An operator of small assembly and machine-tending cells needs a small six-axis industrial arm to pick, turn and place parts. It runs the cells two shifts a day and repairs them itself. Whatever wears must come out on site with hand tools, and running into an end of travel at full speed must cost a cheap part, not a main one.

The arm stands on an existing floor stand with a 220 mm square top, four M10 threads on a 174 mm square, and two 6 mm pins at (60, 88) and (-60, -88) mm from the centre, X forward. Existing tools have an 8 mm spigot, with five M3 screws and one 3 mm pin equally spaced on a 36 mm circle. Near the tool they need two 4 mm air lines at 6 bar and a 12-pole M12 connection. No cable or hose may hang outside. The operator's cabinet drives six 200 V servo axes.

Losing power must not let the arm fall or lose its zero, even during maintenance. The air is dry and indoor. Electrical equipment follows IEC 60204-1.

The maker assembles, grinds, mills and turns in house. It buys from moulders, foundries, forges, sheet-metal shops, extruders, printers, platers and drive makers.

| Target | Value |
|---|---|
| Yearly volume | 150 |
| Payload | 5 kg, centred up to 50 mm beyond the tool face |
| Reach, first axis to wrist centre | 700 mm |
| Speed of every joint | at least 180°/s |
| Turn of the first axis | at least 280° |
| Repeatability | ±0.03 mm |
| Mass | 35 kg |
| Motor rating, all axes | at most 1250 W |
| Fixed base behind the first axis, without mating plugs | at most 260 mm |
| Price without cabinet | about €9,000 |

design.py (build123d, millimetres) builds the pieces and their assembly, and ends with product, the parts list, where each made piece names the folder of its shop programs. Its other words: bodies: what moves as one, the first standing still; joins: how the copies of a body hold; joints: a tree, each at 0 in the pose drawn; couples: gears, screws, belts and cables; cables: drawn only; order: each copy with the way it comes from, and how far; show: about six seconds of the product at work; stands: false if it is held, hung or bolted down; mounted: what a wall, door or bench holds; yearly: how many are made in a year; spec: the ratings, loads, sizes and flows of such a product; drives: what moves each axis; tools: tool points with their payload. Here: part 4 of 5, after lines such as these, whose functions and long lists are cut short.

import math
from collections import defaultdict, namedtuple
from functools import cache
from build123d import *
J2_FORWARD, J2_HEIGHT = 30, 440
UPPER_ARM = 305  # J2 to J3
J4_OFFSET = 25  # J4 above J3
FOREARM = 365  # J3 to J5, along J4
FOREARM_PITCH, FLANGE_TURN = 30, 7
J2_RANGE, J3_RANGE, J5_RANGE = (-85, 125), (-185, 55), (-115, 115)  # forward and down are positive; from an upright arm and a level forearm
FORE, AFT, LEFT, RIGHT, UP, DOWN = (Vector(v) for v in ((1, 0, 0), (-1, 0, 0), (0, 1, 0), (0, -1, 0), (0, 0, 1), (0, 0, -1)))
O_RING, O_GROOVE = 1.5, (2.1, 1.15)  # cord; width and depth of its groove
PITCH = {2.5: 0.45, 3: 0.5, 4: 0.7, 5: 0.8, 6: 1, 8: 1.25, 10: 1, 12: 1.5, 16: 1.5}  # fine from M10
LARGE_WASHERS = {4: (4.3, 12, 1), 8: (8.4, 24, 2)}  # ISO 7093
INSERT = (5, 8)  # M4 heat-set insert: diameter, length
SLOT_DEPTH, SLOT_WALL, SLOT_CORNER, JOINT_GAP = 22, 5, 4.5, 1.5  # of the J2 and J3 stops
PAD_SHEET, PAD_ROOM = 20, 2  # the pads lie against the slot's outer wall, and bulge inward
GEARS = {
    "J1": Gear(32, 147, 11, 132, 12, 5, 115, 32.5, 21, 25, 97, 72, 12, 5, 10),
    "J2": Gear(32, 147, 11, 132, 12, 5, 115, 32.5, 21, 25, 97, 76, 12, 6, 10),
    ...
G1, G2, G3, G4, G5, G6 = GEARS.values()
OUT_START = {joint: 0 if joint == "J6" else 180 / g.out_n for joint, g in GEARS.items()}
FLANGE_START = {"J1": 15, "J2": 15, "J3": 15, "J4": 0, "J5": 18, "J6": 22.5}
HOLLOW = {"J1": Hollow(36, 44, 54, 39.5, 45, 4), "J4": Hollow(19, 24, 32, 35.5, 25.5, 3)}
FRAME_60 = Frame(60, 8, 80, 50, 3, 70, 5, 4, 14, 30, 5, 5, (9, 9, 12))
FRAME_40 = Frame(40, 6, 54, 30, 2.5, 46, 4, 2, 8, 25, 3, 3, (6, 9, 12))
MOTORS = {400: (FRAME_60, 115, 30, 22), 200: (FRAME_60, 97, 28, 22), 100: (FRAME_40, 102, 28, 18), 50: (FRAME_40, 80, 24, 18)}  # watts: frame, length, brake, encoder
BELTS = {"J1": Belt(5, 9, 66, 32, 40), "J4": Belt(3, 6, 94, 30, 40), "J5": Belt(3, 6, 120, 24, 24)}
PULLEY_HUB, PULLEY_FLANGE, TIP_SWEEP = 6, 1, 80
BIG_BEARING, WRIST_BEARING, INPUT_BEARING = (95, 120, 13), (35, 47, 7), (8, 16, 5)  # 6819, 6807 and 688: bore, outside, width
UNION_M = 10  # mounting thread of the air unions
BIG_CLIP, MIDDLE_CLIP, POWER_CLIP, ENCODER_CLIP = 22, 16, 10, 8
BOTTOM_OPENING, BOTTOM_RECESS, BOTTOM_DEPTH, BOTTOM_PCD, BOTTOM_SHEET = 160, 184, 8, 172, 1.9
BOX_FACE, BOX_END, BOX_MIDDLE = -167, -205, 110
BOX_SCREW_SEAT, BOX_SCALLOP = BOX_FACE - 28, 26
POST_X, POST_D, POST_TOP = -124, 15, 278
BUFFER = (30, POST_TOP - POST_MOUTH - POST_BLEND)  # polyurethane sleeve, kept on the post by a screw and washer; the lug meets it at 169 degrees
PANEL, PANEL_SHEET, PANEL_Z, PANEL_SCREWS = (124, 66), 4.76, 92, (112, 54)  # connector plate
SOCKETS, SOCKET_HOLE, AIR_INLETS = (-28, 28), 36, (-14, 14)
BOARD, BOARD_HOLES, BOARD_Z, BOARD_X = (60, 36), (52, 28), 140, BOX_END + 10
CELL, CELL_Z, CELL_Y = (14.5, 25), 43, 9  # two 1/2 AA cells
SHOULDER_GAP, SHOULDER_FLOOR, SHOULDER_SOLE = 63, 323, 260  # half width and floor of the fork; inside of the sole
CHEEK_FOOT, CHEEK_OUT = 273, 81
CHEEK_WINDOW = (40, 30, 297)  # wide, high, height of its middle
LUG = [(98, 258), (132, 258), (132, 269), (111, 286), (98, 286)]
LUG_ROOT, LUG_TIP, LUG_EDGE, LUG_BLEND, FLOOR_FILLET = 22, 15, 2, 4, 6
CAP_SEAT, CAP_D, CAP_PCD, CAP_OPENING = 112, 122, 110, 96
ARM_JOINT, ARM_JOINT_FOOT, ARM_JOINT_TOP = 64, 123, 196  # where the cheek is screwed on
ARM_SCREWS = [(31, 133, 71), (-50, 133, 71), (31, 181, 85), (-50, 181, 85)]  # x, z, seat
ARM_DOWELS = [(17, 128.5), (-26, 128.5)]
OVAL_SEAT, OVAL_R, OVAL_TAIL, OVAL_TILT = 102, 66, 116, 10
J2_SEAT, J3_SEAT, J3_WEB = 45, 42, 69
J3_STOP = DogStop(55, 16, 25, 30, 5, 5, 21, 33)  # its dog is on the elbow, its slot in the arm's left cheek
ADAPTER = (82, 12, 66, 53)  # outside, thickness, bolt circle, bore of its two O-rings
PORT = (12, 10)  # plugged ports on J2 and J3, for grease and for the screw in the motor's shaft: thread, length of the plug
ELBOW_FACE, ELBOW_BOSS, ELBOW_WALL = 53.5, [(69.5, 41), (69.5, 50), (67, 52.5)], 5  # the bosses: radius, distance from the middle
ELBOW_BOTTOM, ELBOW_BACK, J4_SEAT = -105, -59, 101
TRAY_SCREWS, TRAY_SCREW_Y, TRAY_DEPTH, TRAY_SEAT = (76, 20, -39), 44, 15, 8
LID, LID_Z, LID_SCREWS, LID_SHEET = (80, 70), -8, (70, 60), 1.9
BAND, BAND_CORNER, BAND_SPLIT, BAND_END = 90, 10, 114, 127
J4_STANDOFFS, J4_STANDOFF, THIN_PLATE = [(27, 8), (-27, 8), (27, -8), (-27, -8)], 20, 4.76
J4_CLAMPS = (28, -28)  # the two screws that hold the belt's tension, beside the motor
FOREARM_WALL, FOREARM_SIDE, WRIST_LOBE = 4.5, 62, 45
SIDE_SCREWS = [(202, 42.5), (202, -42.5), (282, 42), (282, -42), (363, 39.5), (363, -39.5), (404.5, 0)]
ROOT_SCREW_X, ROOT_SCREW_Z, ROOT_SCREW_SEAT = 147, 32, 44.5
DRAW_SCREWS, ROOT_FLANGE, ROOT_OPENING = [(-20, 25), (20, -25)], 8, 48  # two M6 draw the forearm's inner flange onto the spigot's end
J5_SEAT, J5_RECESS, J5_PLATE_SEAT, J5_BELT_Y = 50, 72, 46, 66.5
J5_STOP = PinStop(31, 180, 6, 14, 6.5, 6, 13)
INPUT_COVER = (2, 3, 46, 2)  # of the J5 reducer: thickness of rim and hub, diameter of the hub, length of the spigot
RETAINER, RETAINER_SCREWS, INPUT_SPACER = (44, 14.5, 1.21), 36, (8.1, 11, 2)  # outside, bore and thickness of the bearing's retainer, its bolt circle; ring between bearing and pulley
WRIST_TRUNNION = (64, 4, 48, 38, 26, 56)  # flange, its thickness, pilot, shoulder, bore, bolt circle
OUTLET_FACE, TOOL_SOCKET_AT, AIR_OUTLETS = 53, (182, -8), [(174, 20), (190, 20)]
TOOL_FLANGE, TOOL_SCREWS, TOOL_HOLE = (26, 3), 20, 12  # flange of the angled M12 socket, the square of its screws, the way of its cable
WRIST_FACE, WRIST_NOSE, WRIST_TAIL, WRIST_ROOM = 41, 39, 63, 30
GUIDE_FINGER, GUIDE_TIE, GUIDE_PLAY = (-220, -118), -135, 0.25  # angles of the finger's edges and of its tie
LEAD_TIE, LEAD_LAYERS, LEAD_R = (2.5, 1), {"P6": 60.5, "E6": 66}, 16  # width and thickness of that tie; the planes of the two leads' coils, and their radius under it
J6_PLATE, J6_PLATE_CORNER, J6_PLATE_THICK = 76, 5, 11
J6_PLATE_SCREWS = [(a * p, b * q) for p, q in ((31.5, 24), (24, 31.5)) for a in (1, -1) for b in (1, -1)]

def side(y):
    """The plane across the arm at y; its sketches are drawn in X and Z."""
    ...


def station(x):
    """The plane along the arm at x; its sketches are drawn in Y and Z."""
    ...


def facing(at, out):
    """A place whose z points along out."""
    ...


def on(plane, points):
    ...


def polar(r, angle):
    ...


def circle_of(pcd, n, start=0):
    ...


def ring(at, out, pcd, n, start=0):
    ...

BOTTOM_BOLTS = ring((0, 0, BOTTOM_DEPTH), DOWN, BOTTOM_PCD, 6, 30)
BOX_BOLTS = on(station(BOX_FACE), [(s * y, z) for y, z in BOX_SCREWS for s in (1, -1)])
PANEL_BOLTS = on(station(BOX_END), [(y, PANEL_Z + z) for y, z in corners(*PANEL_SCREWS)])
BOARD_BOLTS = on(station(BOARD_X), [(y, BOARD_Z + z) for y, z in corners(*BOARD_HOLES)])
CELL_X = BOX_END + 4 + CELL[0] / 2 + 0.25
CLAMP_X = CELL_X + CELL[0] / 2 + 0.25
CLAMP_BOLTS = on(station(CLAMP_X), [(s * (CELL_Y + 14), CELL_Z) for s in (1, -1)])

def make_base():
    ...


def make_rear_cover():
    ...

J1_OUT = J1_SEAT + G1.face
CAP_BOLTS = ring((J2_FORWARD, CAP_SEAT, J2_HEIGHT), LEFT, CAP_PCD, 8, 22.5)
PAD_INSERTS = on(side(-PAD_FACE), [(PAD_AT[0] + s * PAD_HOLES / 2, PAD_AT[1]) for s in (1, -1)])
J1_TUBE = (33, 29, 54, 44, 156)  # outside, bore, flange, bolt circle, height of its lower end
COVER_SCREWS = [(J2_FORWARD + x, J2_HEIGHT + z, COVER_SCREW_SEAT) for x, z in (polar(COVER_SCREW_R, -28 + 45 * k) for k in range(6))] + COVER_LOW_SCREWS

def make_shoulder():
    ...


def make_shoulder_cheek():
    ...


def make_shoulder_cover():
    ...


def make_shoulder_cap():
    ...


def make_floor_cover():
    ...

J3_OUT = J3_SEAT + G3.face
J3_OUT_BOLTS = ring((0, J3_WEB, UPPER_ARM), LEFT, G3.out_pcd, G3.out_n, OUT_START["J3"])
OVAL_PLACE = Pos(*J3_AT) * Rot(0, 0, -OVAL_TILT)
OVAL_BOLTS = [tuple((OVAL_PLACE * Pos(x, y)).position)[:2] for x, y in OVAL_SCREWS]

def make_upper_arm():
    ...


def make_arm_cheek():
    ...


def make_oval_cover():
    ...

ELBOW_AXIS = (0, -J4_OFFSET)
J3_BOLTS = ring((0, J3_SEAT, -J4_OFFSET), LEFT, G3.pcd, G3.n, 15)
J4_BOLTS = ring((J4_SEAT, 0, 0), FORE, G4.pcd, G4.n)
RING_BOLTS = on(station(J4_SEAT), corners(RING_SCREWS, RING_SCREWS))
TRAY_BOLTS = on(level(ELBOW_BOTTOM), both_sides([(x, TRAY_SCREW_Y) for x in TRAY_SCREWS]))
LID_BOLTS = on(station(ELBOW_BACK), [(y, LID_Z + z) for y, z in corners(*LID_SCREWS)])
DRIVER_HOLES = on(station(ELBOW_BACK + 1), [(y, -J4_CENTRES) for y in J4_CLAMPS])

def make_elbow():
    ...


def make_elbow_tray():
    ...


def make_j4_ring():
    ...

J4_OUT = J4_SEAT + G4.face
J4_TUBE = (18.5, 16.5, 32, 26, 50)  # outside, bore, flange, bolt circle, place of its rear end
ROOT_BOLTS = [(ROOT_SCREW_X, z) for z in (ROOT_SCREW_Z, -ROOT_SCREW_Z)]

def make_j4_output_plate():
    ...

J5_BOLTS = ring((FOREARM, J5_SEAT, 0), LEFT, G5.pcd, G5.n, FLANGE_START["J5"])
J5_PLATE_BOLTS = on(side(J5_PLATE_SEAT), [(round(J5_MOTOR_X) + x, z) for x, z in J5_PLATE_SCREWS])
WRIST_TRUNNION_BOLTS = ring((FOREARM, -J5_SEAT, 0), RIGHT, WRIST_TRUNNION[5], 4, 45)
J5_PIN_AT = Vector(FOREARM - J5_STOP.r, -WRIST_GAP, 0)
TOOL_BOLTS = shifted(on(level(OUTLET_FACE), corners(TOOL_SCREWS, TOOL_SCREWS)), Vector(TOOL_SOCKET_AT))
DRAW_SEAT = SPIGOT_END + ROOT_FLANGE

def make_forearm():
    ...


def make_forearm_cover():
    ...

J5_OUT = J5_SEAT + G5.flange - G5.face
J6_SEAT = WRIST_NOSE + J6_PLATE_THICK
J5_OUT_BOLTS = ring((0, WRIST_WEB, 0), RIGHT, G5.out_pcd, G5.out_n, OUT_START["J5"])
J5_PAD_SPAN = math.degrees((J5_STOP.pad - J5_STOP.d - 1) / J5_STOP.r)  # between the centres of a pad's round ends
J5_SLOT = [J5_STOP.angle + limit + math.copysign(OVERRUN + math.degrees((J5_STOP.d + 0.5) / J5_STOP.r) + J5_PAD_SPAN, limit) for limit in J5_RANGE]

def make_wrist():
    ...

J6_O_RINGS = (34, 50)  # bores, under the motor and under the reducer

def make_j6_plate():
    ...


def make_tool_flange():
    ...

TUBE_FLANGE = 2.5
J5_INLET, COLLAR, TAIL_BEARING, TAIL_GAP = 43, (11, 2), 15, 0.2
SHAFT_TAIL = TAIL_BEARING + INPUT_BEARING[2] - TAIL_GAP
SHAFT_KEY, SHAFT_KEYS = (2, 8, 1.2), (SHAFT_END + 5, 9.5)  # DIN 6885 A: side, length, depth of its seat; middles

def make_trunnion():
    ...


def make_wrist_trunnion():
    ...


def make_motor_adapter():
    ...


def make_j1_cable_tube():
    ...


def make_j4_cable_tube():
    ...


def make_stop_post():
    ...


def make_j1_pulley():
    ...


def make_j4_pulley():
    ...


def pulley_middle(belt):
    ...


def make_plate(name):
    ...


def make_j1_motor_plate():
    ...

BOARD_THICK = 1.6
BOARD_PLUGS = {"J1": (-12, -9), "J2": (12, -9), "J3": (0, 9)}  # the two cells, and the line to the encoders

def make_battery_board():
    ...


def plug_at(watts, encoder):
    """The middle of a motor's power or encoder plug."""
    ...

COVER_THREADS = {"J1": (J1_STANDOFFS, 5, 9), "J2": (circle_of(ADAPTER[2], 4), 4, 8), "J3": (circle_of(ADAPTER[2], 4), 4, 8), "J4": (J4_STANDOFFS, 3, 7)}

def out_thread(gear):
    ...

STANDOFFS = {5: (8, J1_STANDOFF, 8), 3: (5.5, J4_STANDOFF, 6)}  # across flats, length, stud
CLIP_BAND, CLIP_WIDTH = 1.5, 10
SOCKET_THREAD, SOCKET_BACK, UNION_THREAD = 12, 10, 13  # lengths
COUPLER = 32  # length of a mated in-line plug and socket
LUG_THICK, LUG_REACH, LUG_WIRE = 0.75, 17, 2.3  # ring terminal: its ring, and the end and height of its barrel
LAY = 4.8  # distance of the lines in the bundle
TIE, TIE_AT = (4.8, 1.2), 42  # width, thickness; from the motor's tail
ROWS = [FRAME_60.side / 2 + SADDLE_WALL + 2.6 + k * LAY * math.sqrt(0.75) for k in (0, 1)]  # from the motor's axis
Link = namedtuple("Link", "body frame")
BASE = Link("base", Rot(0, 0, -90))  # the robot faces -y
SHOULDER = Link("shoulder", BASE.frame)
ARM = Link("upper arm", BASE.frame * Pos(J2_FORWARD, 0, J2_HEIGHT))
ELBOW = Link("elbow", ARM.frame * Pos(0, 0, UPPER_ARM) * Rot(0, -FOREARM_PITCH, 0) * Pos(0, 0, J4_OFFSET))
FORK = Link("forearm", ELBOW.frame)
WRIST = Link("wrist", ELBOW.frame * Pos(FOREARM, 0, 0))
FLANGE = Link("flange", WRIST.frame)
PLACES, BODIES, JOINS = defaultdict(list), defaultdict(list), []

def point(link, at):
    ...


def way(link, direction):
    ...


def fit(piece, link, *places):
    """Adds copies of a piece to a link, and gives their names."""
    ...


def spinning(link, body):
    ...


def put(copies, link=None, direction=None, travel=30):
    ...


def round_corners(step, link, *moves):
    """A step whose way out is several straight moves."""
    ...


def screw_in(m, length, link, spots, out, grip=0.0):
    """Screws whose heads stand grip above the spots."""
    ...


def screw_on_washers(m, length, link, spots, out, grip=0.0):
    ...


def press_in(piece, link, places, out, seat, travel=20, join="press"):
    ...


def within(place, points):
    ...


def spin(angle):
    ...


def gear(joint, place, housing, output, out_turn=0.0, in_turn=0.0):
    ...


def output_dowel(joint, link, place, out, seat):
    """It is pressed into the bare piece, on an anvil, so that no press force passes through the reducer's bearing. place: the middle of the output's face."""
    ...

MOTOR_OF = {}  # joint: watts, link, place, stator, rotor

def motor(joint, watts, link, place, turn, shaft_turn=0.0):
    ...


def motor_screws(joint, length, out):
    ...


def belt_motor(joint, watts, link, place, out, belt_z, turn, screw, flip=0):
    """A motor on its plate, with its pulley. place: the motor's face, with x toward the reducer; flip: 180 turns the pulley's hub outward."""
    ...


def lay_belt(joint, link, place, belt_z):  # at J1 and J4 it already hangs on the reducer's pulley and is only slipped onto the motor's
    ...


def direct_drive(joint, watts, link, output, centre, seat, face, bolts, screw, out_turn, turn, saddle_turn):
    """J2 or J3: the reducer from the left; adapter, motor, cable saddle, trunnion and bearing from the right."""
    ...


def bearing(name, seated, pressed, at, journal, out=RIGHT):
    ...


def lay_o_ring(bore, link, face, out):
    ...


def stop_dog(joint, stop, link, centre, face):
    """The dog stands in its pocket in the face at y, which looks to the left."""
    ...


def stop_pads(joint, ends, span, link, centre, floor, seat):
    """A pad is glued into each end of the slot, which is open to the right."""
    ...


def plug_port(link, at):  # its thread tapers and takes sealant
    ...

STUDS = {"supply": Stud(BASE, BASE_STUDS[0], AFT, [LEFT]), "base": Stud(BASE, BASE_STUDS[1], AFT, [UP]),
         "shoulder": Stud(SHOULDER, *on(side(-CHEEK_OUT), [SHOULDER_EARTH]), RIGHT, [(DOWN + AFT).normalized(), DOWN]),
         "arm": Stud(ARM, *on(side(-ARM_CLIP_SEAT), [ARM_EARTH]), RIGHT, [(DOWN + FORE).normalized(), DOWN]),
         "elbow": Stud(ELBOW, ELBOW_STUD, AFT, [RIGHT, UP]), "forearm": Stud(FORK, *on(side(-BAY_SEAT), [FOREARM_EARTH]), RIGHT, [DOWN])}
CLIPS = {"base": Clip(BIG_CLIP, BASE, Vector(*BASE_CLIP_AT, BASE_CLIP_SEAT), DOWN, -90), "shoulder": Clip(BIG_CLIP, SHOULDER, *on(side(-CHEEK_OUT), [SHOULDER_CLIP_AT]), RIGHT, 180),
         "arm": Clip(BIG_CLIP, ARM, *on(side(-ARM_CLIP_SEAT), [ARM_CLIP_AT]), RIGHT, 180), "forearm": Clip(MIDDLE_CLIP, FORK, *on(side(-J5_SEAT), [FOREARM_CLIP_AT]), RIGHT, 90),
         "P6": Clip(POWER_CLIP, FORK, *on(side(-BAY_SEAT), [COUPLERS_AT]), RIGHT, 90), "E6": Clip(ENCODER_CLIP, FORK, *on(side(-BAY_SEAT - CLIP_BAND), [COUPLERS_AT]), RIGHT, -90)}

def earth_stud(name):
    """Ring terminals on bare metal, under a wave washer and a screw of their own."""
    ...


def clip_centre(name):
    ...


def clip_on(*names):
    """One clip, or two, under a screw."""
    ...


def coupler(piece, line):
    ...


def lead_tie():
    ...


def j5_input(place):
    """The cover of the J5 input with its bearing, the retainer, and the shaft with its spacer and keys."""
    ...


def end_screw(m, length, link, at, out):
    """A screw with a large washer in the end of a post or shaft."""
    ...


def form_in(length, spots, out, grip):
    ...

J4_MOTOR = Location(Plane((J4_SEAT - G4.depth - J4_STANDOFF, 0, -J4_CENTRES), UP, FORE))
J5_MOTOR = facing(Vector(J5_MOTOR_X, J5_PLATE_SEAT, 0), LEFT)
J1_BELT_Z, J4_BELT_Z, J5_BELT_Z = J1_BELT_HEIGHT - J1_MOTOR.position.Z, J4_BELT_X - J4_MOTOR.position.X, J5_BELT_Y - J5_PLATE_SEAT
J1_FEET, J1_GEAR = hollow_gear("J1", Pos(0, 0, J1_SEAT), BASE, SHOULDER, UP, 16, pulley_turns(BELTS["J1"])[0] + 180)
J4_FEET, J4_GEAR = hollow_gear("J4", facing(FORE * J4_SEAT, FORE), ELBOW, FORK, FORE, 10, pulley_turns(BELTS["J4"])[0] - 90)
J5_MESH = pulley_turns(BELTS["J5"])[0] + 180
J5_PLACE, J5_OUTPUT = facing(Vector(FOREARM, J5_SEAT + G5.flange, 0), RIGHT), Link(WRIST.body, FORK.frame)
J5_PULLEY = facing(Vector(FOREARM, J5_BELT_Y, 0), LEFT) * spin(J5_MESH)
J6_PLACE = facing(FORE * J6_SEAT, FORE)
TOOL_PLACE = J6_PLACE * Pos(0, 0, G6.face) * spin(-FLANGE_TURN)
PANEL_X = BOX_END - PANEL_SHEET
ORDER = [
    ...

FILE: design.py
    # Elbow, J3 and J4
    {"group": "elbow", "steps": [
        put(fit("Elbow housing", ELBOW)),
        J4_GEAR,
        put(["@J4 gear"], ELBOW, FORE, 60),
        screw_in(G4.m, 14, ELBOW, J4_BOLTS, FORE, G4.flange),
        put(fit("J4 carrier", ELBOW, J4_MOTOR * Pos(0, 0, -THIN_PLATE)), ELBOW, DOWN, 135),
        screw_in(3, 10, ELBOW, J4_FEET, AFT, J4_STANDOFF + THIN_PLATE),
        belt_motor("J4", 100, ELBOW, J4_MOTOR, FORE, J4_BELT_Z, 0, 10, 180),
        put(["@J4 motor"], ELBOW, DOWN, 55),
        lay_belt("J4", ELBOW, J4_MOTOR, J4_BELT_Z),
        *screw_on_washers(4, 10, ELBOW, within(J4_MOTOR, [(0, y, 0) for y in J4_CLAMPS]), AFT, THIN_PLATE),
        put(fit("Blanking screw", ELBOW, *(facing(spot + FORE * 0.6, AFT) for spot in DRIVER_HOLES)), ELBOW, AFT, 8),
        put(fit("J4 ring", ELBOW, facing(FORE * J4_SEAT, FORE)), ELBOW, FORE, 30),
        screw_in(4, 12, ELBOW, RING_BOLTS, FORE, 6),
        {"group": "J4 output plate", "steps": [
            put(fit("J4 output plate", FORK)),
            output_dowel("J4", FORK, facing(FORE * J4_OUT, FORE), AFT, "J4 output plate-1")]},
        put(["@J4 output plate"], FORK, FORE, 20),
        screw_in(G4.out_m, 10, FORK, ring((BAND_END, 0, 0), FORE, G4.out_pcd, G4.out_n, OUT_START["J4"]), FORE),
        put(fit("J4 cable tube", FORK, facing(FORE * BAND_END, FORE)), FORK, FORE, 100),
        screw_in(3, 8, FORK, ring((BAND_END, 0, 0), FORE, J4_TUBE[3], 3), FORE, TUBE_FLANGE),
        press_in("J4 cable bush", FORK, [facing(FORE * J4_TUBE[4], AFT)], AFT, "J4 cable tube-1", 120, "snap"),
        *direct_drive("J3", 200, ELBOW, Link(ARM.body, ELBOW.frame), ELBOW_AXIS, J3_SEAT, ELBOW_FACE, J3_BOLTS, 14, FOREARM_PITCH, 0, 180),
        *stop_dog("J3", J3_STOP, ELBOW, ELBOW_AXIS, ELBOW_FACE),
        *earth_stud("elbow"),
        put(fit("Elbow tray", ELBOW, Pos(0, 0, ELBOW_BOTTOM)), ELBOW, DOWN, 20),
        *screw_on_washers(3, 14, ELBOW, TRAY_BOLTS, DOWN, TRAY_SEAT)]},
    put(["@elbow"], ELBOW, RIGHT, 170),
    *screw_on_washers(G3.out_m, 16, ARM, J3_OUT_BOLTS, LEFT),
    plug_port(ARM, Vector(0, J3_OUT, UPPER_ARM)),
    put(fit("Arm cheek", ARM), ARM, RIGHT, 60),
    screw_in(6, 16, ARM, [Vector(x, -seat, z) for x, z, seat in ARM_SCREWS[:2]], RIGHT),
    screw_in(6, 30, ARM, [Vector(x, -seat, z) for x, z, seat in ARM_SCREWS[2:]], RIGHT),
    press_in("Pin 4x16", ARM, [facing(at, RIGHT) for at in on(side(7 - ARM_JOINT), ARM_DOWELS)], RIGHT, "Upper arm-1"),
    *clip_on("arm"),
    *(round_corners(step, ARM, RIGHT * 9, UP * 20, RIGHT * 30) for step in earth_stud("arm")),
    # Forearm, wrist, J5 and J6
    {"group": "forearm", "steps": [
        put(fit("Forearm", FORK)),
        {"group": "wrist", "steps": [
            put(fit("Wrist body", WRIST)),
            output_dowel("J5", WRIST, facing(LEFT * J5_OUT, RIGHT), LEFT, "Wrist body-1"),
            stop_pads("J5", J5_SLOT, J5_PAD_SPAN, WRIST, (0, 0), J5_STOP.depth - WRIST_FACE, "Wrist body-1")]},
        put(["@wrist"], WRIST, FORE, 120),
        j5_input(J5_PLACE),
        {"group": "J5 gear", "steps": [
            put(gear("J5", J5_PLACE, FORK, J5_OUTPUT, 0, -J5_MESH)),
            put(["@J5 input"], FORK, LEFT, 25),
            put(bearing("Bearing 688", J5_OUTPUT, spinning(FORK, "J5 wave generator"), (J5_PLACE * Pos(0, 0, TAIL_BEARING)).position, "J5 input shaft-1"), FORK, RIGHT, 15),
            *end_screw(4, 6, spinning(FORK, "J5 wave generator"), (J5_PLACE * Pos(0, 0, SHAFT_TAIL + TAIL_GAP)).position, RIGHT)]},
        put(["@J5 gear"], FORK, LEFT, 35),
        screw_in(G5.m, 16, FORK, J5_BOLTS, LEFT, G5.flange + INPUT_COVER[0]),
        press_in("Stop pin", FORK, [facing(J5_PIN_AT + RIGHT * (J5_STOP.length - J5_STOP.proud), LEFT)], RIGHT, "Forearm-1", J5_STOP.length),
        screw_in(G5.out_m, 12, WRIST, J5_OUT_BOLTS, RIGHT),
        put(fit("J5 cable guide", WRIST, Location(side(0))), WRIST, RIGHT, 35),
        {"group": "wrist trunnion", "steps": [
            put(fit("Wrist trunnion", FORK, facing(Vector(FOREARM, -J5_SEAT, 0), LEFT))),
            put(bearing("Bearing 6807", WRIST, Link(FORK.body, WRIST.frame), RIGHT * (WRIST_FACE - WRIST_BEARING[2]), "Wrist trunnion-1"), WRIST, LEFT, 12)]},
        put(["@wrist trunnion"], FORK, RIGHT, 45),
        screw_in(3, 10, FORK, WRIST_TRUNNION_BOLTS, RIGHT, WRIST_TRUNNION[1]),
        {"group": "J6 drive", "steps": [
            put(fit("J6 plate", WRIST, facing(FORE * WRIST_NOSE, FORE))),
            lay_o_ring(J6_O_RINGS[0], WRIST, FORE * WRIST_NOSE, AFT),
            lay_o_ring(J6_O_RINGS[1], WRIST, FORE * J6_SEAT, FORE),
            put(gear("J6", J6_PLACE, WRIST, FLANGE, -FLANGE_TURN), WRIST, FORE, 15),
            screw_in(G6.m, 16, WRIST, ring((J6_SEAT, 0, 0), FORE, G6.pcd, G6.n, FLANGE_START["J6"]), FORE, G6.flange),
            put(motor("J6", 50, WRIST, facing(FORE * WRIST_NOSE, FORE), 90), WRIST, AFT, 35),
            motor_screws("J6", 12, AFT),
            screw_in(FRAME_40.end_m, 10, spinning(WRIST, "J6 wave generator"), [FORE * (WRIST_NOSE + FRAME_40.reach)], FORE, 3),
            {"group": "tool flange", "steps": [
                put(fit("Tool flange", FLANGE, TOOL_PLACE)),
                output_dowel("J6", FLANGE, TOOL_PLACE, AFT, "Tool flange-1")]},
            put(["@tool flange"], FLANGE, FORE, 10),
            screw_in(G6.out_m, 10, FLANGE, within(TOOL_PLACE, circle_of(G6.out_pcd, G6.out_n)), FORE, 3)]},
        put(["@J6 drive"], WRIST, FORE, 95),
        screw_in(4, 20, WRIST, on(station(WRIST_NOSE), J6_PLATE_SCREWS), FORE, J6_PLATE_THICK),
        put(fit("J5 reducer pulley", spinning(FORK, "J5 wave generator"), J5_PULLEY * Pos(0, 0, -pulley_middle(BELTS["J5"])))
            + fit("J5 reducer set screw", spinning(FORK, "J5 wave generator"), J5_PULLEY * Pos(0, 0, -PULLEY_HUB / 2)), FORK, LEFT, 20),
        *clip_on("forearm"),
        *clip_on("P6", "E6"),
        coupler("Power coupler", "P6"),
        coupler("Encoder coupler", "E6"),
        lead_tie(),
        *earth_stud("forearm"),
        put(fit("Tool socket", FORK, Pos(*TOOL_SOCKET_AT, OUTLET_FACE)), FORK, UP, 20),
        screw_in(3, 8, FORK, TOOL_BOLTS, UP, TOOL_FLANGE[1]),
        put(fit("Air union", FORK, *(Pos(x, y, OUTLET_FACE) for x, y in AIR_OUTLETS)), FORK, UP, 15)]},
    put(["@forearm"], FORK, FORE, 35),
    *(round_corners(step, FORK, FORE * 58, RIGHT * 100) for step in screw_on_washers(6, 20, FORK, on(station(DRAW_SEAT), DRAW_SCREWS), FORE)),
    *(screw_in(4, 14, FORK, on(side(out.Y * ROOT_SCREW_SEAT), ROOT_BOLTS), out) for out in (LEFT, RIGHT)),
    belt_motor("J5", 100, FORK, J5_MOTOR, LEFT, J5_BELT_Z, 180, 10),
    put(["@J5 motor"], FORK, LEFT, 125),
    lay_belt("J5", FORK, J5_MOTOR, J5_BELT_Z),
    *screw_on_washers(4, 12, FORK, J5_PLATE_BOLTS, LEFT, THIN_PLATE),
    # Rear cover, with sockets, board and cells
    {"group": "rear cover", "steps": [
        put(fit("Rear cover", BASE)),
        press_in("Insert M4", BASE, [facing(spot, AFT) for spot in PANEL_BOLTS], AFT, "Rear cover-1"),
        {"group": "connector plate", "steps": [  # the sockets stay on the harness: they come through the plate from inside, and their nuts are outside
            put(fit("Connector plate", BASE, facing(Vector(BOX_END, 0, PANEL_Z), AFT))),
            put(fit("Air union", BASE, *(facing(Vector(PANEL_X, 0, PANEL_Z + z), AFT) for z in AIR_INLETS)), BASE, AFT, 20),
            *(put(fit(name, BASE, facing(Vector(BOX_END, y, PANEL_Z), AFT)), BASE, FORE, 30) for name, y in zip(("Power socket", "Signal socket"), SOCKETS)),
            put(fit("Socket nut", BASE, *(facing(Vector(PANEL_X, y, PANEL_Z), AFT) for y in SOCKETS)), BASE, AFT, 25)]},
        put(["@connector plate"], BASE, AFT, 20),
        screw_in(4, 12, BASE, PANEL_BOLTS, AFT, PANEL_SHEET),
        put(fit("Battery board", BASE, facing(Vector(BOARD_X, 0, BOARD_Z), FORE)), BASE, FORE, 35),
        form_in(9.5, BOARD_BOLTS, FORE, BOARD_THICK),
        put(fit("Cell", BASE, *(Pos(CELL_X, y, CELL_Z) for y in (CELL_Y, -CELL_Y))), BASE, FORE, 40),
        put(fit("Cell clamp", BASE, facing(Vector(CLAMP_X, 0, CELL_Z), FORE)), BASE, FORE, 25),
        form_in(9.5, CLAMP_BOLTS, FORE, LID_SHEET)]},
    *earth_stud("supply"),  # the cover stands behind the base meanwhile, on the harness's service loop
    put(["@rear cover"], BASE, AFT, 150),
    *screw_on_washers(4, 35, BASE, BOX_BOLTS, AFT, BOX_FACE - BOX_SCREW_SEAT),
    # Covers
    put(fit("Bottom plate", BASE, facing(UP * BOTTOM_DEPTH, DOWN)), BASE, DOWN, 15),
    screw_in(4, 8, BASE, BOTTOM_BOLTS, DOWN, BOTTOM_SHEET),
    put(fit("Shoulder cover", SHOULDER), SHOULDER, RIGHT, 50),
    *(step for seat in sorted({s for *_, s in COVER_SCREWS}) for step in screw_on_washers(4, seat - CHEEK_OUT + 7, SHOULDER, [Vector(x, -s, z) for x, z, s in COVER_SCREWS if s == seat], RIGHT)),
    press_in("Insert M4", SHOULDER, [facing(spot, RIGHT) for spot in PAD_INSERTS], RIGHT, "Shoulder cover-1"),
    put(fit("Shoulder cap", SHOULDER, facing(Vector(J2_FORWARD, CAP_SEAT, J2_HEIGHT), LEFT)), SHOULDER, LEFT, 20),
    *screw_on_washers(4, 10, SHOULDER, CAP_BOLTS, LEFT, 3),
    put(fit("Elbow lid", ELBOW, facing(Vector(ELBOW_BACK, 0, LID_Z), AFT)), ELBOW, AFT, 15),
    screw_in(3, 8, ELBOW, LID_BOLTS, AFT, LID_SHEET),
    *(step for out, flip in ((RIGHT, 0), (LEFT, 180)) for step in (
        put(fit("Oval cover", ARM, Location(side(out.Y * OVAL_SEAT)) * OVAL_PLACE * Rot(0, flip, 0)), ARM, out, 20),
        *screw_on_washers(3, 10, ARM, on(side(out.Y * OVAL_SEAT), OVAL_BOLTS), out, 5),
        put(fit("Forearm cover", FORK, facing(out * FOREARM_SIDE, out)), FORK, out, 20),
        *screw_on_washers(3, 10, FORK, on(side(out.Y * FOREARM_SIDE), SIDE_SCREWS), out, 4))),
]

# ================================================================ Harness
# The lines are drawn bare; they run in a greased, braided sleeve that fills the clips and guards them at every edge
WIRE = defaultdict(lambda: 4.5, {"P1": 5, "P2": 5, "Tool": 5, "Air 1": 4, "Air 2": 4, "Earth": 2.5, "Cell": 2.4})  # diameters
Stop = namedtuple("Stop", "link at heading across lay", defaults=(None, None))
# Each line's place, in steps across and up: in the round bundle, in the smaller one from J4 on, in the service loop, in the J2 loop, and in the two rows under the J2 motor and over the J3 motor
ROUND = {"Tool": (0, 0), "Air 1": (-0.5, 1), "Air 2": (0.5, 1), "P5": (-0.5, -1), "E5": (0.5, -1), "P6": (-1, 0), "E6": (1, 0),
         "P4": (-1.5, 1), "E4": (-1.5, -1), "P3": (1.5, 1), "E3": (1.5, -1), "P2": (0, -2), "E2": (0, 2), "Earth": (-1.8, 0)}
CORE, SERVICE = ROUND | {"Earth": (0, -1.55)}, ROUND | {"P1": (1, -2), "E1": (-1, 2), "Earth": (1.8, 0)}
LOOP = {"Tool": (-1, 1), "Air 1": (1, -1), "Air 2": (2, 1), "P5": (-1, -1), "E5": (0, -1), "P6": (-0.5, 0), "E6": (0.5, 0),
        "P4": (-2, 1), "E4": (-2, -1), "P3": (1, 1), "E3": (1.5, 0), "P2": (0, 1), "E2": (-1.5, 0), "Earth": (-2.3, 0)}
UNDER = {"Tool": (-1, 0.5), "Air 1": (2.5, -0.5), "Air 2": (3, 0.5), "P5": (-0.5, -0.5), "E5": (0.5, -0.5), "P6": (-1.5, -0.5), "E6": (1, 0.5),
         "P4": (-2, 0.5), "E4": (-2.5, -0.5), "P3": (2, 0.5), "E3": (1.5, -0.5), "P2": (0, 0.5), "E2": (-3, 0.5), "Earth": (-3.75, 0.5)}
OVER = {"Tool": (1, -0.5), "Air 1": (0.5, 0.5), "Air 2": (1.5, 0.5), "P5": (0, -0.5), "E5": (2, -0.5), "P6": (-0.5, 0.5), "E6": (2.5, 0.5),
        "P4": (-1.5, 0.5), "E4": (-2.5, 0.5), "P3": (-1, -0.5), "E3": (-2, -0.5), "Earth": (-2.8, -0.5)}
GAP = sum(ROWS) / 2
SOCKET_X = BOX_END + SOCKET_BACK
PLUG_HEIGHT = 7  # of the plugs on the battery board
COLOURS = {"P": "orange rubber", "E": "green rubber", "Tool": "grey rubber", "Air": "blue plastic", "Earth": "yellow rubber", "Cell": "red rubber"}


def cable(line, stops):
    through = []
    for link, at, heading, across_, lay in stops:
        at, heading = Vector(at), Vector(heading).normalized()
        if lay:
            up = Vector(across_).cross(heading).normalized()
            at += heading.cross(up) * lay[line][0] * LAY + up * lay[line][1] * LAY * math.sqrt(0.75)
        through.append([link.body, point(link, at), way(link, heading)])
    return {"d": WIRE[line], "finish": COLOURS[line.rstrip("123456 ")], "through": through}


def plug(line, heading):
    """The end of a line at its motor's power or encoder plug, which it enters along heading."""
    watts, link, place, *_ = MOTOR_OF["J" + line[1]]
    middle, *axes = within(place, [plug_at(watts, line[0] == "E"), (0, 0, 0), LEFT, FORE, UP])
    depth = sum(size / 2 * abs((axis - axes[0]).dot(heading)) for size, axis in zip(MOTORS[watts][0].plug, axes[1:]))
    return Stop(link, middle - heading * depth, heading)


def terminal(name, leaving=False):
    """An earth wire arrives at a stud's first terminal, and leaves from its last."""
    link, at, out, tails = STUDS[name]
    k = (len(tails) - 1) * leaving
    return Stop(link, at + out * (LUG_WIRE + k * LUG_THICK) + tails[k] * LUG_REACH, tails[k] if leaving else -tails[k])


def through_clip(name, heading, across_, lay=ROUND):
    return [Stop(CLIPS[name].link, clip_centre(name) + heading * end * (CLIP_WIDTH / 2 + 1), heading, across_, lay) for end in (-1, 1)]


def socket_of(line):
    if "Air" in line:
        return Stop(BASE, (PANEL_X + UNION_THREAD, 0, PANEL_Z + AIR_INLETS[int(line[-1]) - 1]), FORE)
    return Stop(BASE, (SOCKET_X, SOCKETS[line[0] != "P" and line != "Earth"], PANEL_Z), FORE, LEFT, SERVICE)


# Everything that leaves the rear cover lies in one loop in the box. It lets the cover be drawn back 150 mm and stood on the table, to change the cells; the incoming earth has the most slack
SERVICE_LOOP = [Stop(BASE, (-169, 20, 60), DOWN, LEFT, SERVICE), Stop(BASE, (-145, 23, 36), FORE, LEFT, SERVICE), Stop(BASE, (-121, 24, 60), UP, LEFT, SERVICE), Stop(BASE, (-121, 24, 100), UP, LEFT, SERVICE),
                Stop(BASE, (-121, -11, 135), RIGHT, UP, SERVICE), Stop(BASE, (-121, -46, 100), DOWN, RIGHT, SERVICE)]
# Past the J1 motor to the base's clip; from there to the shoulder's the bundle twists
TO_CHEEK = [Stop(BASE, (-76, -45, 56), (1, 0, -0.35), RIGHT, ROUND), *through_clip("base", FORE, RIGHT),
            Stop(BASE, (46, -30, 78), (0, 0.3, 1), RIGHT, ROUND), Stop(BASE, (23, -14, 114), (-1, 0.5, 1), RIGHT, ROUND), Stop(BASE, (0, 0, J1_TUBE[4] - 2), UP, RIGHT, ROUND),
            Stop(SHOULDER, (0, 0, SHOULDER_SOLE + 3), UP, FORE, ROUND), Stop(SHOULDER, (0, -34, CHEEK_WINDOW[2]), RIGHT, FORE, ROUND), Stop(SHOULDER, (0, -70, CHEEK_WINDOW[2] - 2), RIGHT, FORE, ROUND)]
TO_SHOULDER_CLIP = SERVICE_LOOP + TO_CHEEK + [Stop(SHOULDER, clip_centre("shoulder") - UP * 21.5, UP, FORE, ROUND)]
# The J2 loop hangs under the motor's tail, and winds onto it from either side; it ends under the tie
J2_LOOP = [*through_clip("shoulder", UP, FORE), Stop(SHOULDER, (60, -95, 370), FORE, LEFT, LOOP), Stop(SHOULDER, (79, -98, 389), UP, LEFT, LOOP), Stop(ARM, (23, -97, -34), (-1.2, 0.3, -0.5), (0.4, 1.2, -0.3), LOOP),
           Stop(ARM, (0, -73, -GAP), LEFT, FORE, UNDER), Stop(ARM, (0, -46, -GAP), LEFT, FORE, UNDER)]

UP_THE_ARM = [Stop(ARM, (-30, -17, -40), AFT, LEFT, UNDER), Stop(ARM, (-54, -13, -5), UP, LEFT, UNDER), Stop(ARM, (-34, -13, 54), (0.6, 0, 1), LEFT, UNDER),
              Stop(ARM, (-8, -20, 108), UP, FORE, ROUND), Stop(ARM, (-10, -50, 152), (0, -1, 0.6), FORE, ROUND), Stop(ARM, (-12, -81, 186), (0, -0.3, 1), FORE, ROUND)]
# The J3 loop bows across the motor's tail, and ends under the tie
J3_LOOP = [*through_clip("arm", UP, FORE), Stop(ARM, (-21, -98, UPPER_ARM - 39), (0, -0.4, 0.9), (0.9, -0.2, 0), OVER),
           Stop(ELBOW, (0, -98.5, GAP - J4_OFFSET - 18), UP, FORE, OVER), Stop(ELBOW, (0, -80.5, GAP - J4_OFFSET), LEFT, FORE, OVER), Stop(ELBOW, (0, -44, GAP - J4_OFFSET), LEFT, FORE, OVER)]
# From that tie through the J4 tube and under the J5 motor to the forearm's clip, 280 mm are free to twist
J4_TWIST = [Stop(ELBOW, (J4_TUBE[4], 0, 0), FORE, RIGHT, CORE), Stop(FORK, (BAND_END + 4, 0, 0), FORE, RIGHT, CORE),
            Stop(FORK, (200, -38, -29), (1, -0.85, -0.2), RIGHT, CORE), *through_clip("forearm", FORE, RIGHT, CORE)]
INTO_HUB = TO_SHOULDER_CLIP + J2_LOOP
INTO_ELBOW = INTO_HUB + UP_THE_ARM + J3_LOOP
INTO_BAY = INTO_ELBOW + [Stop(ELBOW, (18, -11, 16), (1, 0.9, -0.2), (0.9, -1, 0), CORE)] + J4_TWIST
TURNED_BACK = INTO_BAY + [Stop(FORK, (279, -55, 4), UP, RIGHT, CORE), Stop(FORK, (259, -52, 28), (-1, 0.3, 0), RIGHT, CORE)]


def to_j2_motor(line, y):
    """Round in the hub, and back along the motor's flank."""
    end = plug(line, RIGHT)
    return [Stop(ARM, (33, y, -39), FORE), Stop(ARM, (51, y - 2, end.at.Z - 14), (-0.2, -0.4, 1)), Stop(ARM, (end.at.X + 3, -50, end.at.Z), (-0.3, -1, 0)), end]


def behind_j3_motor(x, y):
    return [Stop(ELBOW, (x + 14, y, 10), AFT), Stop(ELBOW, (x, y, -4), DOWN), Stop(ELBOW, (x, y, -44), DOWN)]


def to_j3_motor(line, x, y):
    end = plug(line, RIGHT)
    return [*behind_j3_motor(x, y), Stop(ELBOW, (x + 17, y, end.at.Z), FORE), Stop(ELBOW, (end.at.X, -42, end.at.Z), RIGHT), end]


def to_outlet(x, y, z):
    return [Stop(FORK, (x + 16, y - 6, z - 16), (-1, 0.4, 0)), Stop(FORK, (x, y, z), UP)]


def coupler_end(line, way_):
    return Stop(FORK, clip_centre(line) + FORE * way_ * COUPLER / 2, FORE)


def coiled(link, line, angle, r, slope):
    """A point of a J6 lead's coil round the J5 axis, which runs anticlockwise and inward; slope: how steeply."""
    x, z = polar(r, angle)
    return Stop(link, (x + FOREARM * (link is FORK), -LEAD_LAYERS[line], z), (-z - slope * x, 0, x - slope * z))


def j6_lead(line, *through_guide):
    """It is plugged to the motor on the bench, threaded out through the guide and tied to its finger. From there to its coupler it lies in nearly
    two turns, like a clock spring, which J5 winds and unwinds by a third of a turn: 330 mm bend, and nothing twists."""
    coil = [coiled(FORK, line, -90 + 90 * k, r, 0.02 * min(k, 3)) for k, r in enumerate((31, 30.5, 29, 27.5))] + [coiled(WRIST, line, -90 + 90 * k, r, 0.06) for k, r in enumerate((26, 24, 22))]
    return [coupler_end(line, 1), *coil, coiled(WRIST, line, 180, 19.5, 0.15), coiled(WRIST, line, GUIDE_TIE, LEAD_R, 0.35), *(Stop(WRIST, *stop) for stop in through_guide), plug(line, AFT)]


ROUTES = {
    "P2": INTO_HUB + to_j2_motor("P2", -23),
    "E2": INTO_HUB + to_j2_motor("E2", -17),
    "P3": INTO_ELBOW + to_j3_motor("P3", -38, -18),
    "E3": INTO_ELBOW + to_j3_motor("E3", -43, -21),
    "P4": INTO_ELBOW + behind_j3_motor(-38, -23) + [plug("P4", DOWN)],
    "E4": INTO_ELBOW + behind_j3_motor(-43, -27) + [plug("E4", DOWN)],
    "P5": TURNED_BACK + [Stop(FORK, (239, -36, 41), (-0.9, 0.5, 0.3)), plug("P5", DOWN)],
    "E5": TURNED_BACK + [plug("E5", AFT)],
    "P6": INTO_BAY + [coupler_end("P6", -1)],
    "E6": INTO_BAY + [coupler_end("E6", -1)],
    "Tool": TURNED_BACK + to_outlet(*TOOL_SOCKET_AT, OUTLET_FACE - 4) + [Stop(FORK, (*TOOL_SOCKET_AT, OUTLET_FACE), UP)],
    **{f"Air {k + 1}": TURNED_BACK + to_outlet(*at, OUTLET_FACE - UNION_THREAD) for k, at in enumerate(AIR_OUTLETS)},
}
EARTH_ROUTES = [
    [socket_of("Earth"), *SERVICE_LOOP, Stop(BASE, (-138, -34, 60), (-1, 1, -0.3)), Stop(BASE, (-158, -24, 66), (-1, 0, 0.2)), terminal("supply")],
    [terminal("base", True), Stop(BASE, (-150, 40, 118), (1, -1, 0.6)), *(stop._replace(lay=ROUND) for stop in SERVICE_LOOP[-2:]), *TO_CHEEK, Stop(SHOULDER, (-26, -88, 301), (-1, 0, 0.5)), terminal("shoulder")],
    [terminal("shoulder", True), Stop(SHOULDER, (-18, -89, 316), (1, -0.6, 0)), Stop(SHOULDER, clip_centre("shoulder") - UP * 15, UP, FORE, ROUND), *J2_LOOP, *UP_THE_ARM, Stop(ARM, (16, -81, 205), (1, 0, 0.3)), terminal("arm")],
    [terminal("arm", True), Stop(ARM, (-6, -84, 206), AFT), *J3_LOOP, Stop(ELBOW, (-30, -30, 9), (-1, 0.3, -0.3)), terminal("elbow")],
    [terminal("elbow", True), Stop(ELBOW, (-42, 10, 13), (1, -0.5, 0)), Stop(ELBOW, (26, 2, 8), (1, -0.1, -0.2)), *J4_TWIST, Stop(FORK, (284, -52, -16), (1, 0, 0.9)), terminal("forearm")]]
PLUG_X = BOARD_X + BOARD_THICK + PLUG_HEIGHT
CABLES = [cable(line, [socket_of(line), *route]) for line, route in ROUTES.items()]
CABLES.append(cable("P6", j6_lead("P6", ((6.5, -55.5, -6.5), (0.6, 0.6, 1)), ((5, -34.5, 5.5), (-0.2, 1, -0.1)))))
CABLES.append(cable("E6", j6_lead("E6", ((7.5, -61, -5), (0.4, 0.5, 0.9)), ((4, -47, 6.5), (-0.7, 1.1, 0.1)))))
for line, at in (("P1", (-134, -22, 76)), ("E1", (-132, -22, 62))):
    CABLES.append(cable(line, [socket_of(line), *SERVICE_LOOP, Stop(BASE, at, (0, 1, -0.3)), plug(line, FORE)]))
CABLES += [cable("Earth", route) for route in EARTH_ROUTES]
for y, (across_board, up_board) in zip((-CELL_Y, CELL_Y), (BOARD_PLUGS["J1"], BOARD_PLUGS["J2"])):
    CABLES.append(cable("Cell", [Stop(BASE, (CELL_X, y, CELL_Z + CELL[1] / 2), UP), Stop(BASE, (CELL_X + 4, y, PANEL_Z), UP), Stop(BASE, (PLUG_X + 11, across_board, BOARD_Z + up_board - 11), UP),
                                 Stop(BASE, (PLUG_X, across_board, BOARD_Z + up_board), AFT)]))
CABLES.append(cable("Cell", [Stop(BASE, (PLUG_X, BOARD_PLUGS["J3"][0], BOARD_Z + BOARD_PLUGS["J3"][1]), FORE), Stop(BASE, (PLUG_X + 20, 20, BOARD_Z - 14), (0, 0.6, -1)),
                             Stop(BASE, (SOCKET_X, SOCKETS[1] + 7, PANEL_Z + 12), AFT)]))

# ================================================================ The product
WHITE, BLACK = "#e4e6f0 paint", "black paint"


def made(name, material, finish):
    return {name: {"folder": name.lower().replace(" ", "_"), "material": material, "finish": finish}}


def bought(name, sold_as, material, finish, grams, threads=(), **more):
    return {name: {"bought": sold_as, "material": material, "finish": finish, "grams": grams, **({"threads": list(threads)} if threads else {}), **more}}


def thread(m, start, end, male=False, pitch=None):
    return {"male": male, "d": m, "pitch": pitch or PITCH[m], "from": list(start), "to": list(end)}


def threads_at(spots, m, z0, z1):
    return [thread(m, (x, y, z0), (x, y, z1)) for x, y in spots]


Reducer = namedtuple("Reducer", "ratio kind rated peak grams")  # N m; grams of housing, output and wave generator
REDUCERS = {"J1": Reducer(80, "hollow shaft", 118, 304, (2700, 900, 500)), "J2": Reducer(120, "keyed input", 137, 353, (2150, 800, 250)),
            "J3": Reducer(100, "high torque, keyed input", 52, 107, (630, 250, 100)), "J4": Reducer(50, "hollow shaft", 16, 34, (620, 220, 140)),
            "J5": Reducer(80, "flat cup, keyed input", 15, 29, (170, 150, 60)), "J6": Reducer(50, "high torque, keyed input", 7, 23, (340, 110, 50))}
SERVOS = {400: (1.27, 2.8, (760, 400, 100, 290)), 200: (0.64, 1.6, (520, 370, 100, 210)), 100: (0.32, 1.1, (300, 190, 40, 90)), 50: (0.16, 0.7, (210, 150, 40, 60))}  # N m, A, grams

PIECES = {}
# The castings are solution treated and aged to T6 before they are machined; that is not listed as a step
for name in ("Shoulder", "Shoulder cheek", "Upper arm", "Arm cheek", "Elbow housing", "Forearm", "Wrist body"):
    PIECES |= made(name, "aluminium A356", WHITE)
for name in ("Rear cover", "Floor cover", "Oval cover", "Elbow tray", "Forearm cover"):
    PIECES |= made(name, "PA12", BLACK)
for name in ("J4 ring", "J4 output plate", "J6 plate"):  # their joint faces are masked, so that the J6 motor's earth reaches the wrist
    PIECES |= made(name, "aluminium 6061-T6", "#8a8d94 anodised aluminium")
for name in ("Motor adapter", "J5 input cover", "J1 pulley", "J4 pulley", "J2 stop dog", "J3 stop dog"):
    PIECES |= made(name, "aluminium 6061-T6", "anodised aluminium" if "pulley" in name else "aluminium")
for name in ("J1 motor plate", "J4 carrier", "Connector plate", "Cell clamp"):
    PIECES |= made(name, "aluminium 5052-H32", "aluminium")
for name in ("J4 motor plate", "J5 motor plate", "Tension bar"):
    PIECES |= made(name, "mild steel S235", "zinc steel")
PIECES |= made("J2 stop pad", "rubber", "black rubber") | made("J3 stop pad", "rubber", "black rubber") | made("J5 stop pad", "rubber NBR", "black rubber")
for name in ("Trunnion", "Wrist trunnion", "Tool flange", "J5 input shaft"):
    PIECES |= made(name, "steel C45", "blackened steel")
PIECES |= made("Base", "aluminium A356", BLACK) | made("Shoulder cover", "PA12", WHITE) | made("Shoulder cap", "PA12", WHITE) | made("Elbow lid", "aluminium 5052-H32", WHITE)
PIECES |= made("Bottom plate", "steel DC01", "zinc steel") | made("J1 cable tube", "acetal (POM)", "white plastic") | made("J4 cable tube", "aluminium 6061-T6", "anodised aluminium")
PIECES |= made("J5 bearing retainer", "steel DC01", "zinc steel") | made("J4 cable bush", "acetal (POM)", "white plastic") | made("J5 cable guide", "PA12", "white plastic")
PIECES |= made("Stop post", "structural steel S355", "blackened steel") | made("Cable saddle", "PA12", "white plastic") | made("Battery board", "FR4", "green")

for joint, (ratio, kind, torque, _, grams) in REDUCERS.items():
    g, shaft = GEARS[joint], HOLLOW.get(joint)
    sold_as = f"strain wave reducer size {g.size}, {kind}, {ratio} to 1, {torque} N m, with crossed-roller bearing and seals, output holes and dowel hole to order" + ", input cover tapped to order" * (joint in COVER_THREADS)
    spots, m, depth = COVER_THREADS.get(joint, ([], 3, 0))
    PIECES |= bought(f"{joint} reducer housing", sold_as, "alloy steel", "chrome" if joint == "J6" else "grey steel", grams[0], threads_at(spots, m, -g.depth, depth - g.depth))
    PIECES |= bought(f"{joint} reducer output", sold_as, "bearing steel", "bright steel", grams[1], threads_at(circle_of(g.out_pcd, g.out_n, OUT_START[joint]), g.out_m, g.face, g.face - out_thread(g)))
    PIECES |= bought(f"{joint} wave generator", sold_as, "alloy steel", "bright steel", grams[2], threads_at(circle_of(shaft.pcd, 6), shaft.m, -shaft.end, 6.5 - shaft.end) if shaft else ())
for watts, (torque, amps, grams) in SERVOS.items():
    frame = MOTORS[watts][0]
    sold_as = f"AC servo motor {watts} W, 200 V {amps} A, {torque} N m, 5000 rpm at most, {frame.side} mm frame, oil seal, 24 V brake, 17-bit absolute encoder"
    PIECES |= bought(f"Motor {watts} W stator", sold_as, "steel", "dark grey paint", grams[0]) | bought(f"Motor {watts} W brake", sold_as, "steel", "grey steel", grams[1])
    PIECES |= bought(f"Motor {watts} W encoder", sold_as, "PBT", "black plastic", grams[2])
    PIECES |= bought(f"Motor {watts} W rotor", sold_as, "steel", "bright steel", grams[3], threads_at([(0, 0)], frame.end_m, frame.reach, frame.reach - 2 * frame.end_m - 2))
for joint, frame, name, hub, grams in (("J1", FRAME_60, "J1 motor", True, 62), ("J4", FRAME_40, "J4 motor", True, 16), ("J5", FRAME_40, "J5 motor", True, 11), ("J5", FRAME_40, "J5 reducer", False, 8)):
    belt = BELTS[joint]
    screw_ends, hole_ends = ([(0, frame.shaft / 2 + y, z) for y in (0, 5)] for z in (PULLEY_HUB / 2, PULLEY_HUB / 2 if hub else pulley_middle(belt)))
    sold_as = f"timing pulley HTD {belt.pitch}M, {belt.motor} teeth, {belt.width} mm belt, bore {frame.shaft}, with keyway and set screw" + ", without hub" * (not hub)
    PIECES |= bought(f"{name} pulley", sold_as, "aluminium 6061", "aluminium", grams, [thread(4, *hole_ends)])
    PIECES |= bought(f"{name} set screw".replace(" motor", ""), sold_as, "steel 45H", "black steel", 0.4, [thread(4, *screw_ends, male=True)])
for joint, belt in BELTS.items():
    PIECES |= bought(f"{joint} belt", f"timing belt HTD {belt.pitch}M, {belt.width} wide, endless, {belt.pitch * belt.teeth} long", "rubber", "black rubber", round(belt.pitch ** 2 * belt.teeth * belt.width / 1400, 1), flexible=True)
for name, (bore, outside, width), grams in (("Bearing 6819", BIG_BEARING, (140, 160)), ("Bearing 6807", WRIST_BEARING, (14, 16)), ("Bearing 688", INPUT_BEARING, (2, 2)), ("Bearing F688", INPUT_BEARING, (2.4, 2))):
    for part, weight in zip(("outer", "inner"), grams):
        PIECES |= bought(f"{name} {part} ring", f"sealed ball bearing {name.split()[1]}-2RS C3, {bore} x {outside} x {width}" + ", flanged" * ("F" in name), "bearing steel", "ground steel", weight)
for m, (flats, length, stud) in STANDOFFS.items():
    PIECES |= bought(f"Standoff M{m}", f"steel hexagon standoff M{m} x {length}, male and female", "steel", "zinc steel", round(flats ** 2 * length / 160, 1),
                     [thread(m, (0, 0, 0), (0, 0, -stud), male=True), thread(m, (0, 0, length), (0, 0, length - stud - 2))])
for name, poles in (("Power socket", "37 poles, 250 V 13 A, earth leading and bonded to the shell"), ("Signal socket", "55 poles, shielded")):
    PIECES |= bought(name, f"keyed circular panel socket M36, rear mount, {poles}, crimp contacts", "zinc", "nickel", 85, [thread(SOCKET_HOLE, (0, 0, 0), (0, 0, SOCKET_THREAD), True, 1.5)])
PIECES |= bought("Socket nut", "panel nut M36 x 1.5", "brass", "nickel", 15, [thread(SOCKET_HOLE, (0, 0, 0), (0, 0, 5), pitch=1.5)])
PIECES |= bought("Tool socket", "angled flange socket M12 A, 12 pins, 30 V 1.5 A, with an 8 mm crimp insert that clips into the shell", "zinc", "nickel", 32)
# The two couplers of J6 differ in size, poles and gender, so that neither lead mates with the other (IEC 60204-1, 13.4.5)
PIECES |= bought("Power coupler", f"keyed in-line plug and socket, {POWER_CLIP} mm, 6 poles, earth leading, 250 V 3 A, crimp contacts, pins on the motor's side", "brass", "nickel", 10)
PIECES |= bought("Encoder coupler", f"keyed in-line plug and socket, {ENCODER_CLIP} mm, 8 poles and shield, 30 V 1 A, crimp contacts, sockets on the motor's side", "brass", "nickel", 7)
PIECES |= bought("Stop buffer", f"polyurethane bush {POST_D} x {BUFFER[0]} x {BUFFER[1]}, 90 Shore A", "TPU", "black rubber", 36)
PIECES |= bought("Cable tie", f"cable tie {TIE[0]} x 300, nylon, 220 N", "PA6", "black plastic", 1.8, flexible=True)
PIECES |= bought("Lead tie", f"cable tie {LEAD_TIE[0]} x 100, nylon, 80 N", "PA6", "black plastic", 0.3, flexible=True)
PIECES |= bought("Spacer ring", f"bearing spacer ring {INPUT_BEARING[0]} x {INPUT_SPACER[1]} x {INPUT_SPACER[2]}, steel", "steel", "bright steel", 0.7)
for (m, (_, outside, thick)), grams in zip(LARGE_WASHERS.items(), (0.77, 6.23)):
    PIECES |= bought(f"Large washer M{m}", f"large or penny washer ISO7093 M{m}, {outside} x {thick}, zinc steel", "mild steel", "zinc steel", grams)
PIECES |= bought("Key", f"parallel key DIN 6885 A {SHAFT_KEY[0]} x {SHAFT_KEY[0]} x {SHAFT_KEY[1]}", "steel C45", "bright steel", 0.24)
PIECES |= bought("Stop pin", f"hardened dowel pin {J5_STOP.d} m6 x {J5_STOP.length}, steel, ISO 8734", "bearing steel", "ground steel", 3.1)
PIECES |= bought("Air union", "push-in bulkhead union for 4 mm tube, M10 x 1, 10 bar", "brass", "nickel", 9, [thread(UNION_M, (0, 0, 0), (0, 0, -UNION_THREAD), male=True)])
PIECES |= bought("Port plug", "taper screw plug DIN906 M12x1.5, steel, hexagon socket 6", "mild steel S235", "blackened steel", 6.9, [thread(PORT[0], (0, 0, 0), (0, 0, -PORT[1]), male=True)])
PIECES |= bought("Earth terminal", "crimp ring terminal M4, 0.5-1.5 mm2", "copper", "tin", 0.6)
PIECES |= bought("Cell", "primary lithium cell ER14250, 3.6 V 1.2 Ah, with leads and plug", "steel", "blue plastic", 10)
for d in (BIG_CLIP, MIDDLE_CLIP, POWER_CLIP, ENCODER_CLIP):
    PIECES |= bought(f"Cable clip {d}", f"nylon cable clamp for a {d} mm bundle, one M4 screw", "PA6", "white plastic", d / 10)
PIECES |= {f"O-ring {bore}": {"bought": f"ORING {bore}x{O_RING}"} for bore in (ADAPTER[3], *J6_O_RINGS)}
PIECES |= {"Blanking screw": {"bought": "ISO4026 M6x5"}, "Set screw": {"bought": "ISO4026 M6x8"}, "Wave washer": {"bought": "DIN137 M4"}, "Insert M4": {"bought": f"INSERT M4x{INSERT[1]}"}, "Forming screw 9.5": {"bought": "TAPPING 2.9x9.5"}}
for name in PLACES:
    kind, _, size = name.partition(" ")
    if kind in ("Screw", "Washer", "Pin"):
        PIECES[name] = {"bought": {"Screw": "ISO4762", "Washer": "ISO7089", "Pin": "ISO2338"}[kind] + " " + size, "finish": "zinc steel"}


def hinge(name, parent, body, at, axis, limits=None):
    return {"name": name, "type": "hinge", "on": parent.body, "moves": body, "at": point(parent, at), "axis": way(parent, axis), **({"range": list(limits)} if limits else {})}


AXES = {"J1": (BASE, SHOULDER, (0, 0, J1_OUT), UP, (-165, 165)), "J2": (SHOULDER, ARM, (J2_FORWARD, 0, J2_HEIGHT), LEFT, J2_RANGE),
        "J3": (ARM, ELBOW, (0, 0, UPPER_ARM), LEFT, [limit + FOREARM_PITCH for limit in J3_RANGE]), "J4": (ELBOW, FORK, (J4_OUT, 0, 0), FORE, (-160, 160)),
        "J5": (FORK, WRIST, (FOREARM, 0, 0), LEFT, J5_RANGE), "J6": (WRIST, FLANGE, (J6_SEAT + G6.face, 0, 0), FORE, (FLANGE_TURN - 360, FLANGE_TURN + 360))}
# The ranges are the controller's. The buffers of J1, J2, J3 and J5 begin 1 to 4 degrees beyond them, and so are not listed as stops
SPEEDS = {"J1": 270, "J2": 203, "J3": 270, "J4": 324, "J5": 324, "J6": 324}  # degrees a second
DIRECT_EFFICIENCY, BELTED_EFFICIENCY, OVERLOAD = 0.75, 0.7, 3

JOINTS, COUPLES, DRIVES = [], [], []
for joint, (parent, child, at, axis, limits) in AXES.items():
    watts, carrier, place, stator, rotor = MOTOR_OF[joint]
    cam, reducer, belt = f"{joint} wave generator", REDUCERS[joint], BELTS.get(joint)
    torque = SERVOS[watts][0] * reducer.ratio * (BELTED_EFFICIENCY * belt.gear / belt.motor if belt else DIRECT_EFFICIENCY)
    JOINTS += [hinge(joint, parent, child.body, at, axis, limits), hinge(cam, carrier, cam, (carrier.frame.inverse() * PLACES[cam][0]).position, axis)]
    COUPLES.append({"follows": cam, "drive": joint, "ratio": reducer.ratio * (1 if carrier is child else -1), "between": [f"{cam}-1", f"{joint} reducer output-1"], "unit": True})
    if joint in BELTS:
        JOINTS.append(hinge(f"{joint} motor", carrier, f"{joint} motor", place.position, axis))
        COUPLES.append({"follows": f"{joint} motor", "drive": cam, "between": [f"{joint} motor pulley-1", "J5 reducer pulley-1" if joint == "J5" else f"{joint} pulley-1"], "belt": f"{joint} belt-1"})
    DRIVES.append({"joint": joint, "by": [stator, rotor], "rated": round(min(torque, reducer.rated), 1), "peak": round(min(OVERLOAD * torque, reducer.peak), 1), "speed": SPEEDS[joint], "brake": True})

LUG_LOAD = Vector(-POST_X - 2, -LUG_TIP / 2, LUG[0][1] + 5)


def dog_load(joint, stop, newtons):
    """A pad's push on the end of its dog."""
    place, turn = PLACES[f"{joint} stop dog"][0], math.degrees(stop.long / 2 / stop.r)
    at, ahead = within(place * spin(turn), [(stop.r, y, stop.key + JOINT_GAP + SLOT_DEPTH - PAD_SHEET / 2) for y in (0, -1)])
    return {"on": f"{joint} stop dog-1", "newtons": newtons, "way": [round(v, 6) for v in ahead - at], "at": [round(v, 3) for v in at]}


if __name__ == "__main__":
    def copies(name, piece):
        return [place * piece for place in PLACES[name]]

    assembly = Compound(children=[
        *copies("J1 pulley", make_j1_pulley()),  # J1 pulley
        *copies("J4 pulley", make_j4_pulley()),  # J4 pulley
        *copies("Base", make_base()),  # Base
        *copies("J1 motor plate", make_j1_motor_plate()),  # J1 motor plate
        *copies("Stop post", make_stop_post()),  # Stop post
        *copies("Shoulder", make_shoulder()),  # Shoulder
        *copies("J1 cable tube", make_j1_cable_tube()),  # J1 cable tube
        *copies("Floor cover", make_floor_cover()),  # Floor cover
        *copies("Upper arm", make_upper_arm()),  # Upper arm
        *copies("Trunnion", make_trunnion()),  # Trunnion
        *copies("Motor adapter", make_motor_adapter()),  # Motor adapter
        *copies("Shoulder cheek", make_shoulder_cheek()),  # Shoulder cheek
        *copies("Elbow housing", make_elbow()),  # Elbow housing
        *copies("J4 carrier", make_plate("J4 carrier")),  # J4 carrier
        *copies("J4 motor plate", make_plate("J4 motor plate")),  # J4 motor plate
        *copies("J4 ring", make_j4_ring()),  # J4 ring
        *copies("Elbow tray", make_elbow_tray()),  # Elbow tray
        *copies("Arm cheek", make_arm_cheek()),  # Arm cheek
        *copies("J4 output plate", make_j4_output_plate()),  # J4 output plate
        *copies("J4 cable tube", make_j4_cable_tube()),  # J4 cable tube
        *copies("Forearm", make_forearm()),  # Forearm
        *copies("Wrist body", make_wrist()),  # Wrist body
        *copies("Wrist trunnion", make_wrist_trunnion()),  # Wrist trunnion
        *copies("J6 plate", make_j6_plate()),  # J6 plate
        *copies("Tool flange", make_tool_flange()),  # Tool flange
        *copies("J5 motor plate", make_plate("J5 motor plate")),  # J5 motor plate
        *copies("Rear cover", make_rear_cover()),  # Rear cover
        *copies("Connector plate", make_plate("Connector plate")),  # Connector plate
        *copies("Battery board", make_battery_board()),  # Battery board
        *copies("Cell clamp", make_plate("Cell clamp")),  # Cell clamp
        *copies("Bottom plate", make_plate("Bottom plate")),  # Bottom plate
        *copies("Shoulder cover", make_shoulder_cover()),  # Shoulder cover
        *copies("Shoulder cap", make_shoulder_cap()),  # Shoulder cap
        *copies("Elbow lid", make_plate("Elbow lid")),  # Elbow lid
        *copies("Oval cover", make_oval_cover()),  # Oval cover
        *copies("Forearm cover", make_forearm_cover()),  # Forearm cover
        *copies("Tension bar", make_plate("Tension bar")),  # Tension bar
        *copies("J2 stop pad", make_plate("J2 stop pad")),  # J2 stop pad
        *copies("J3 stop pad", make_plate("J3 stop pad")),  # J3 stop pad
        *copies("J5 stop pad", make_plate("J5 stop pad")),  # J5 stop pad
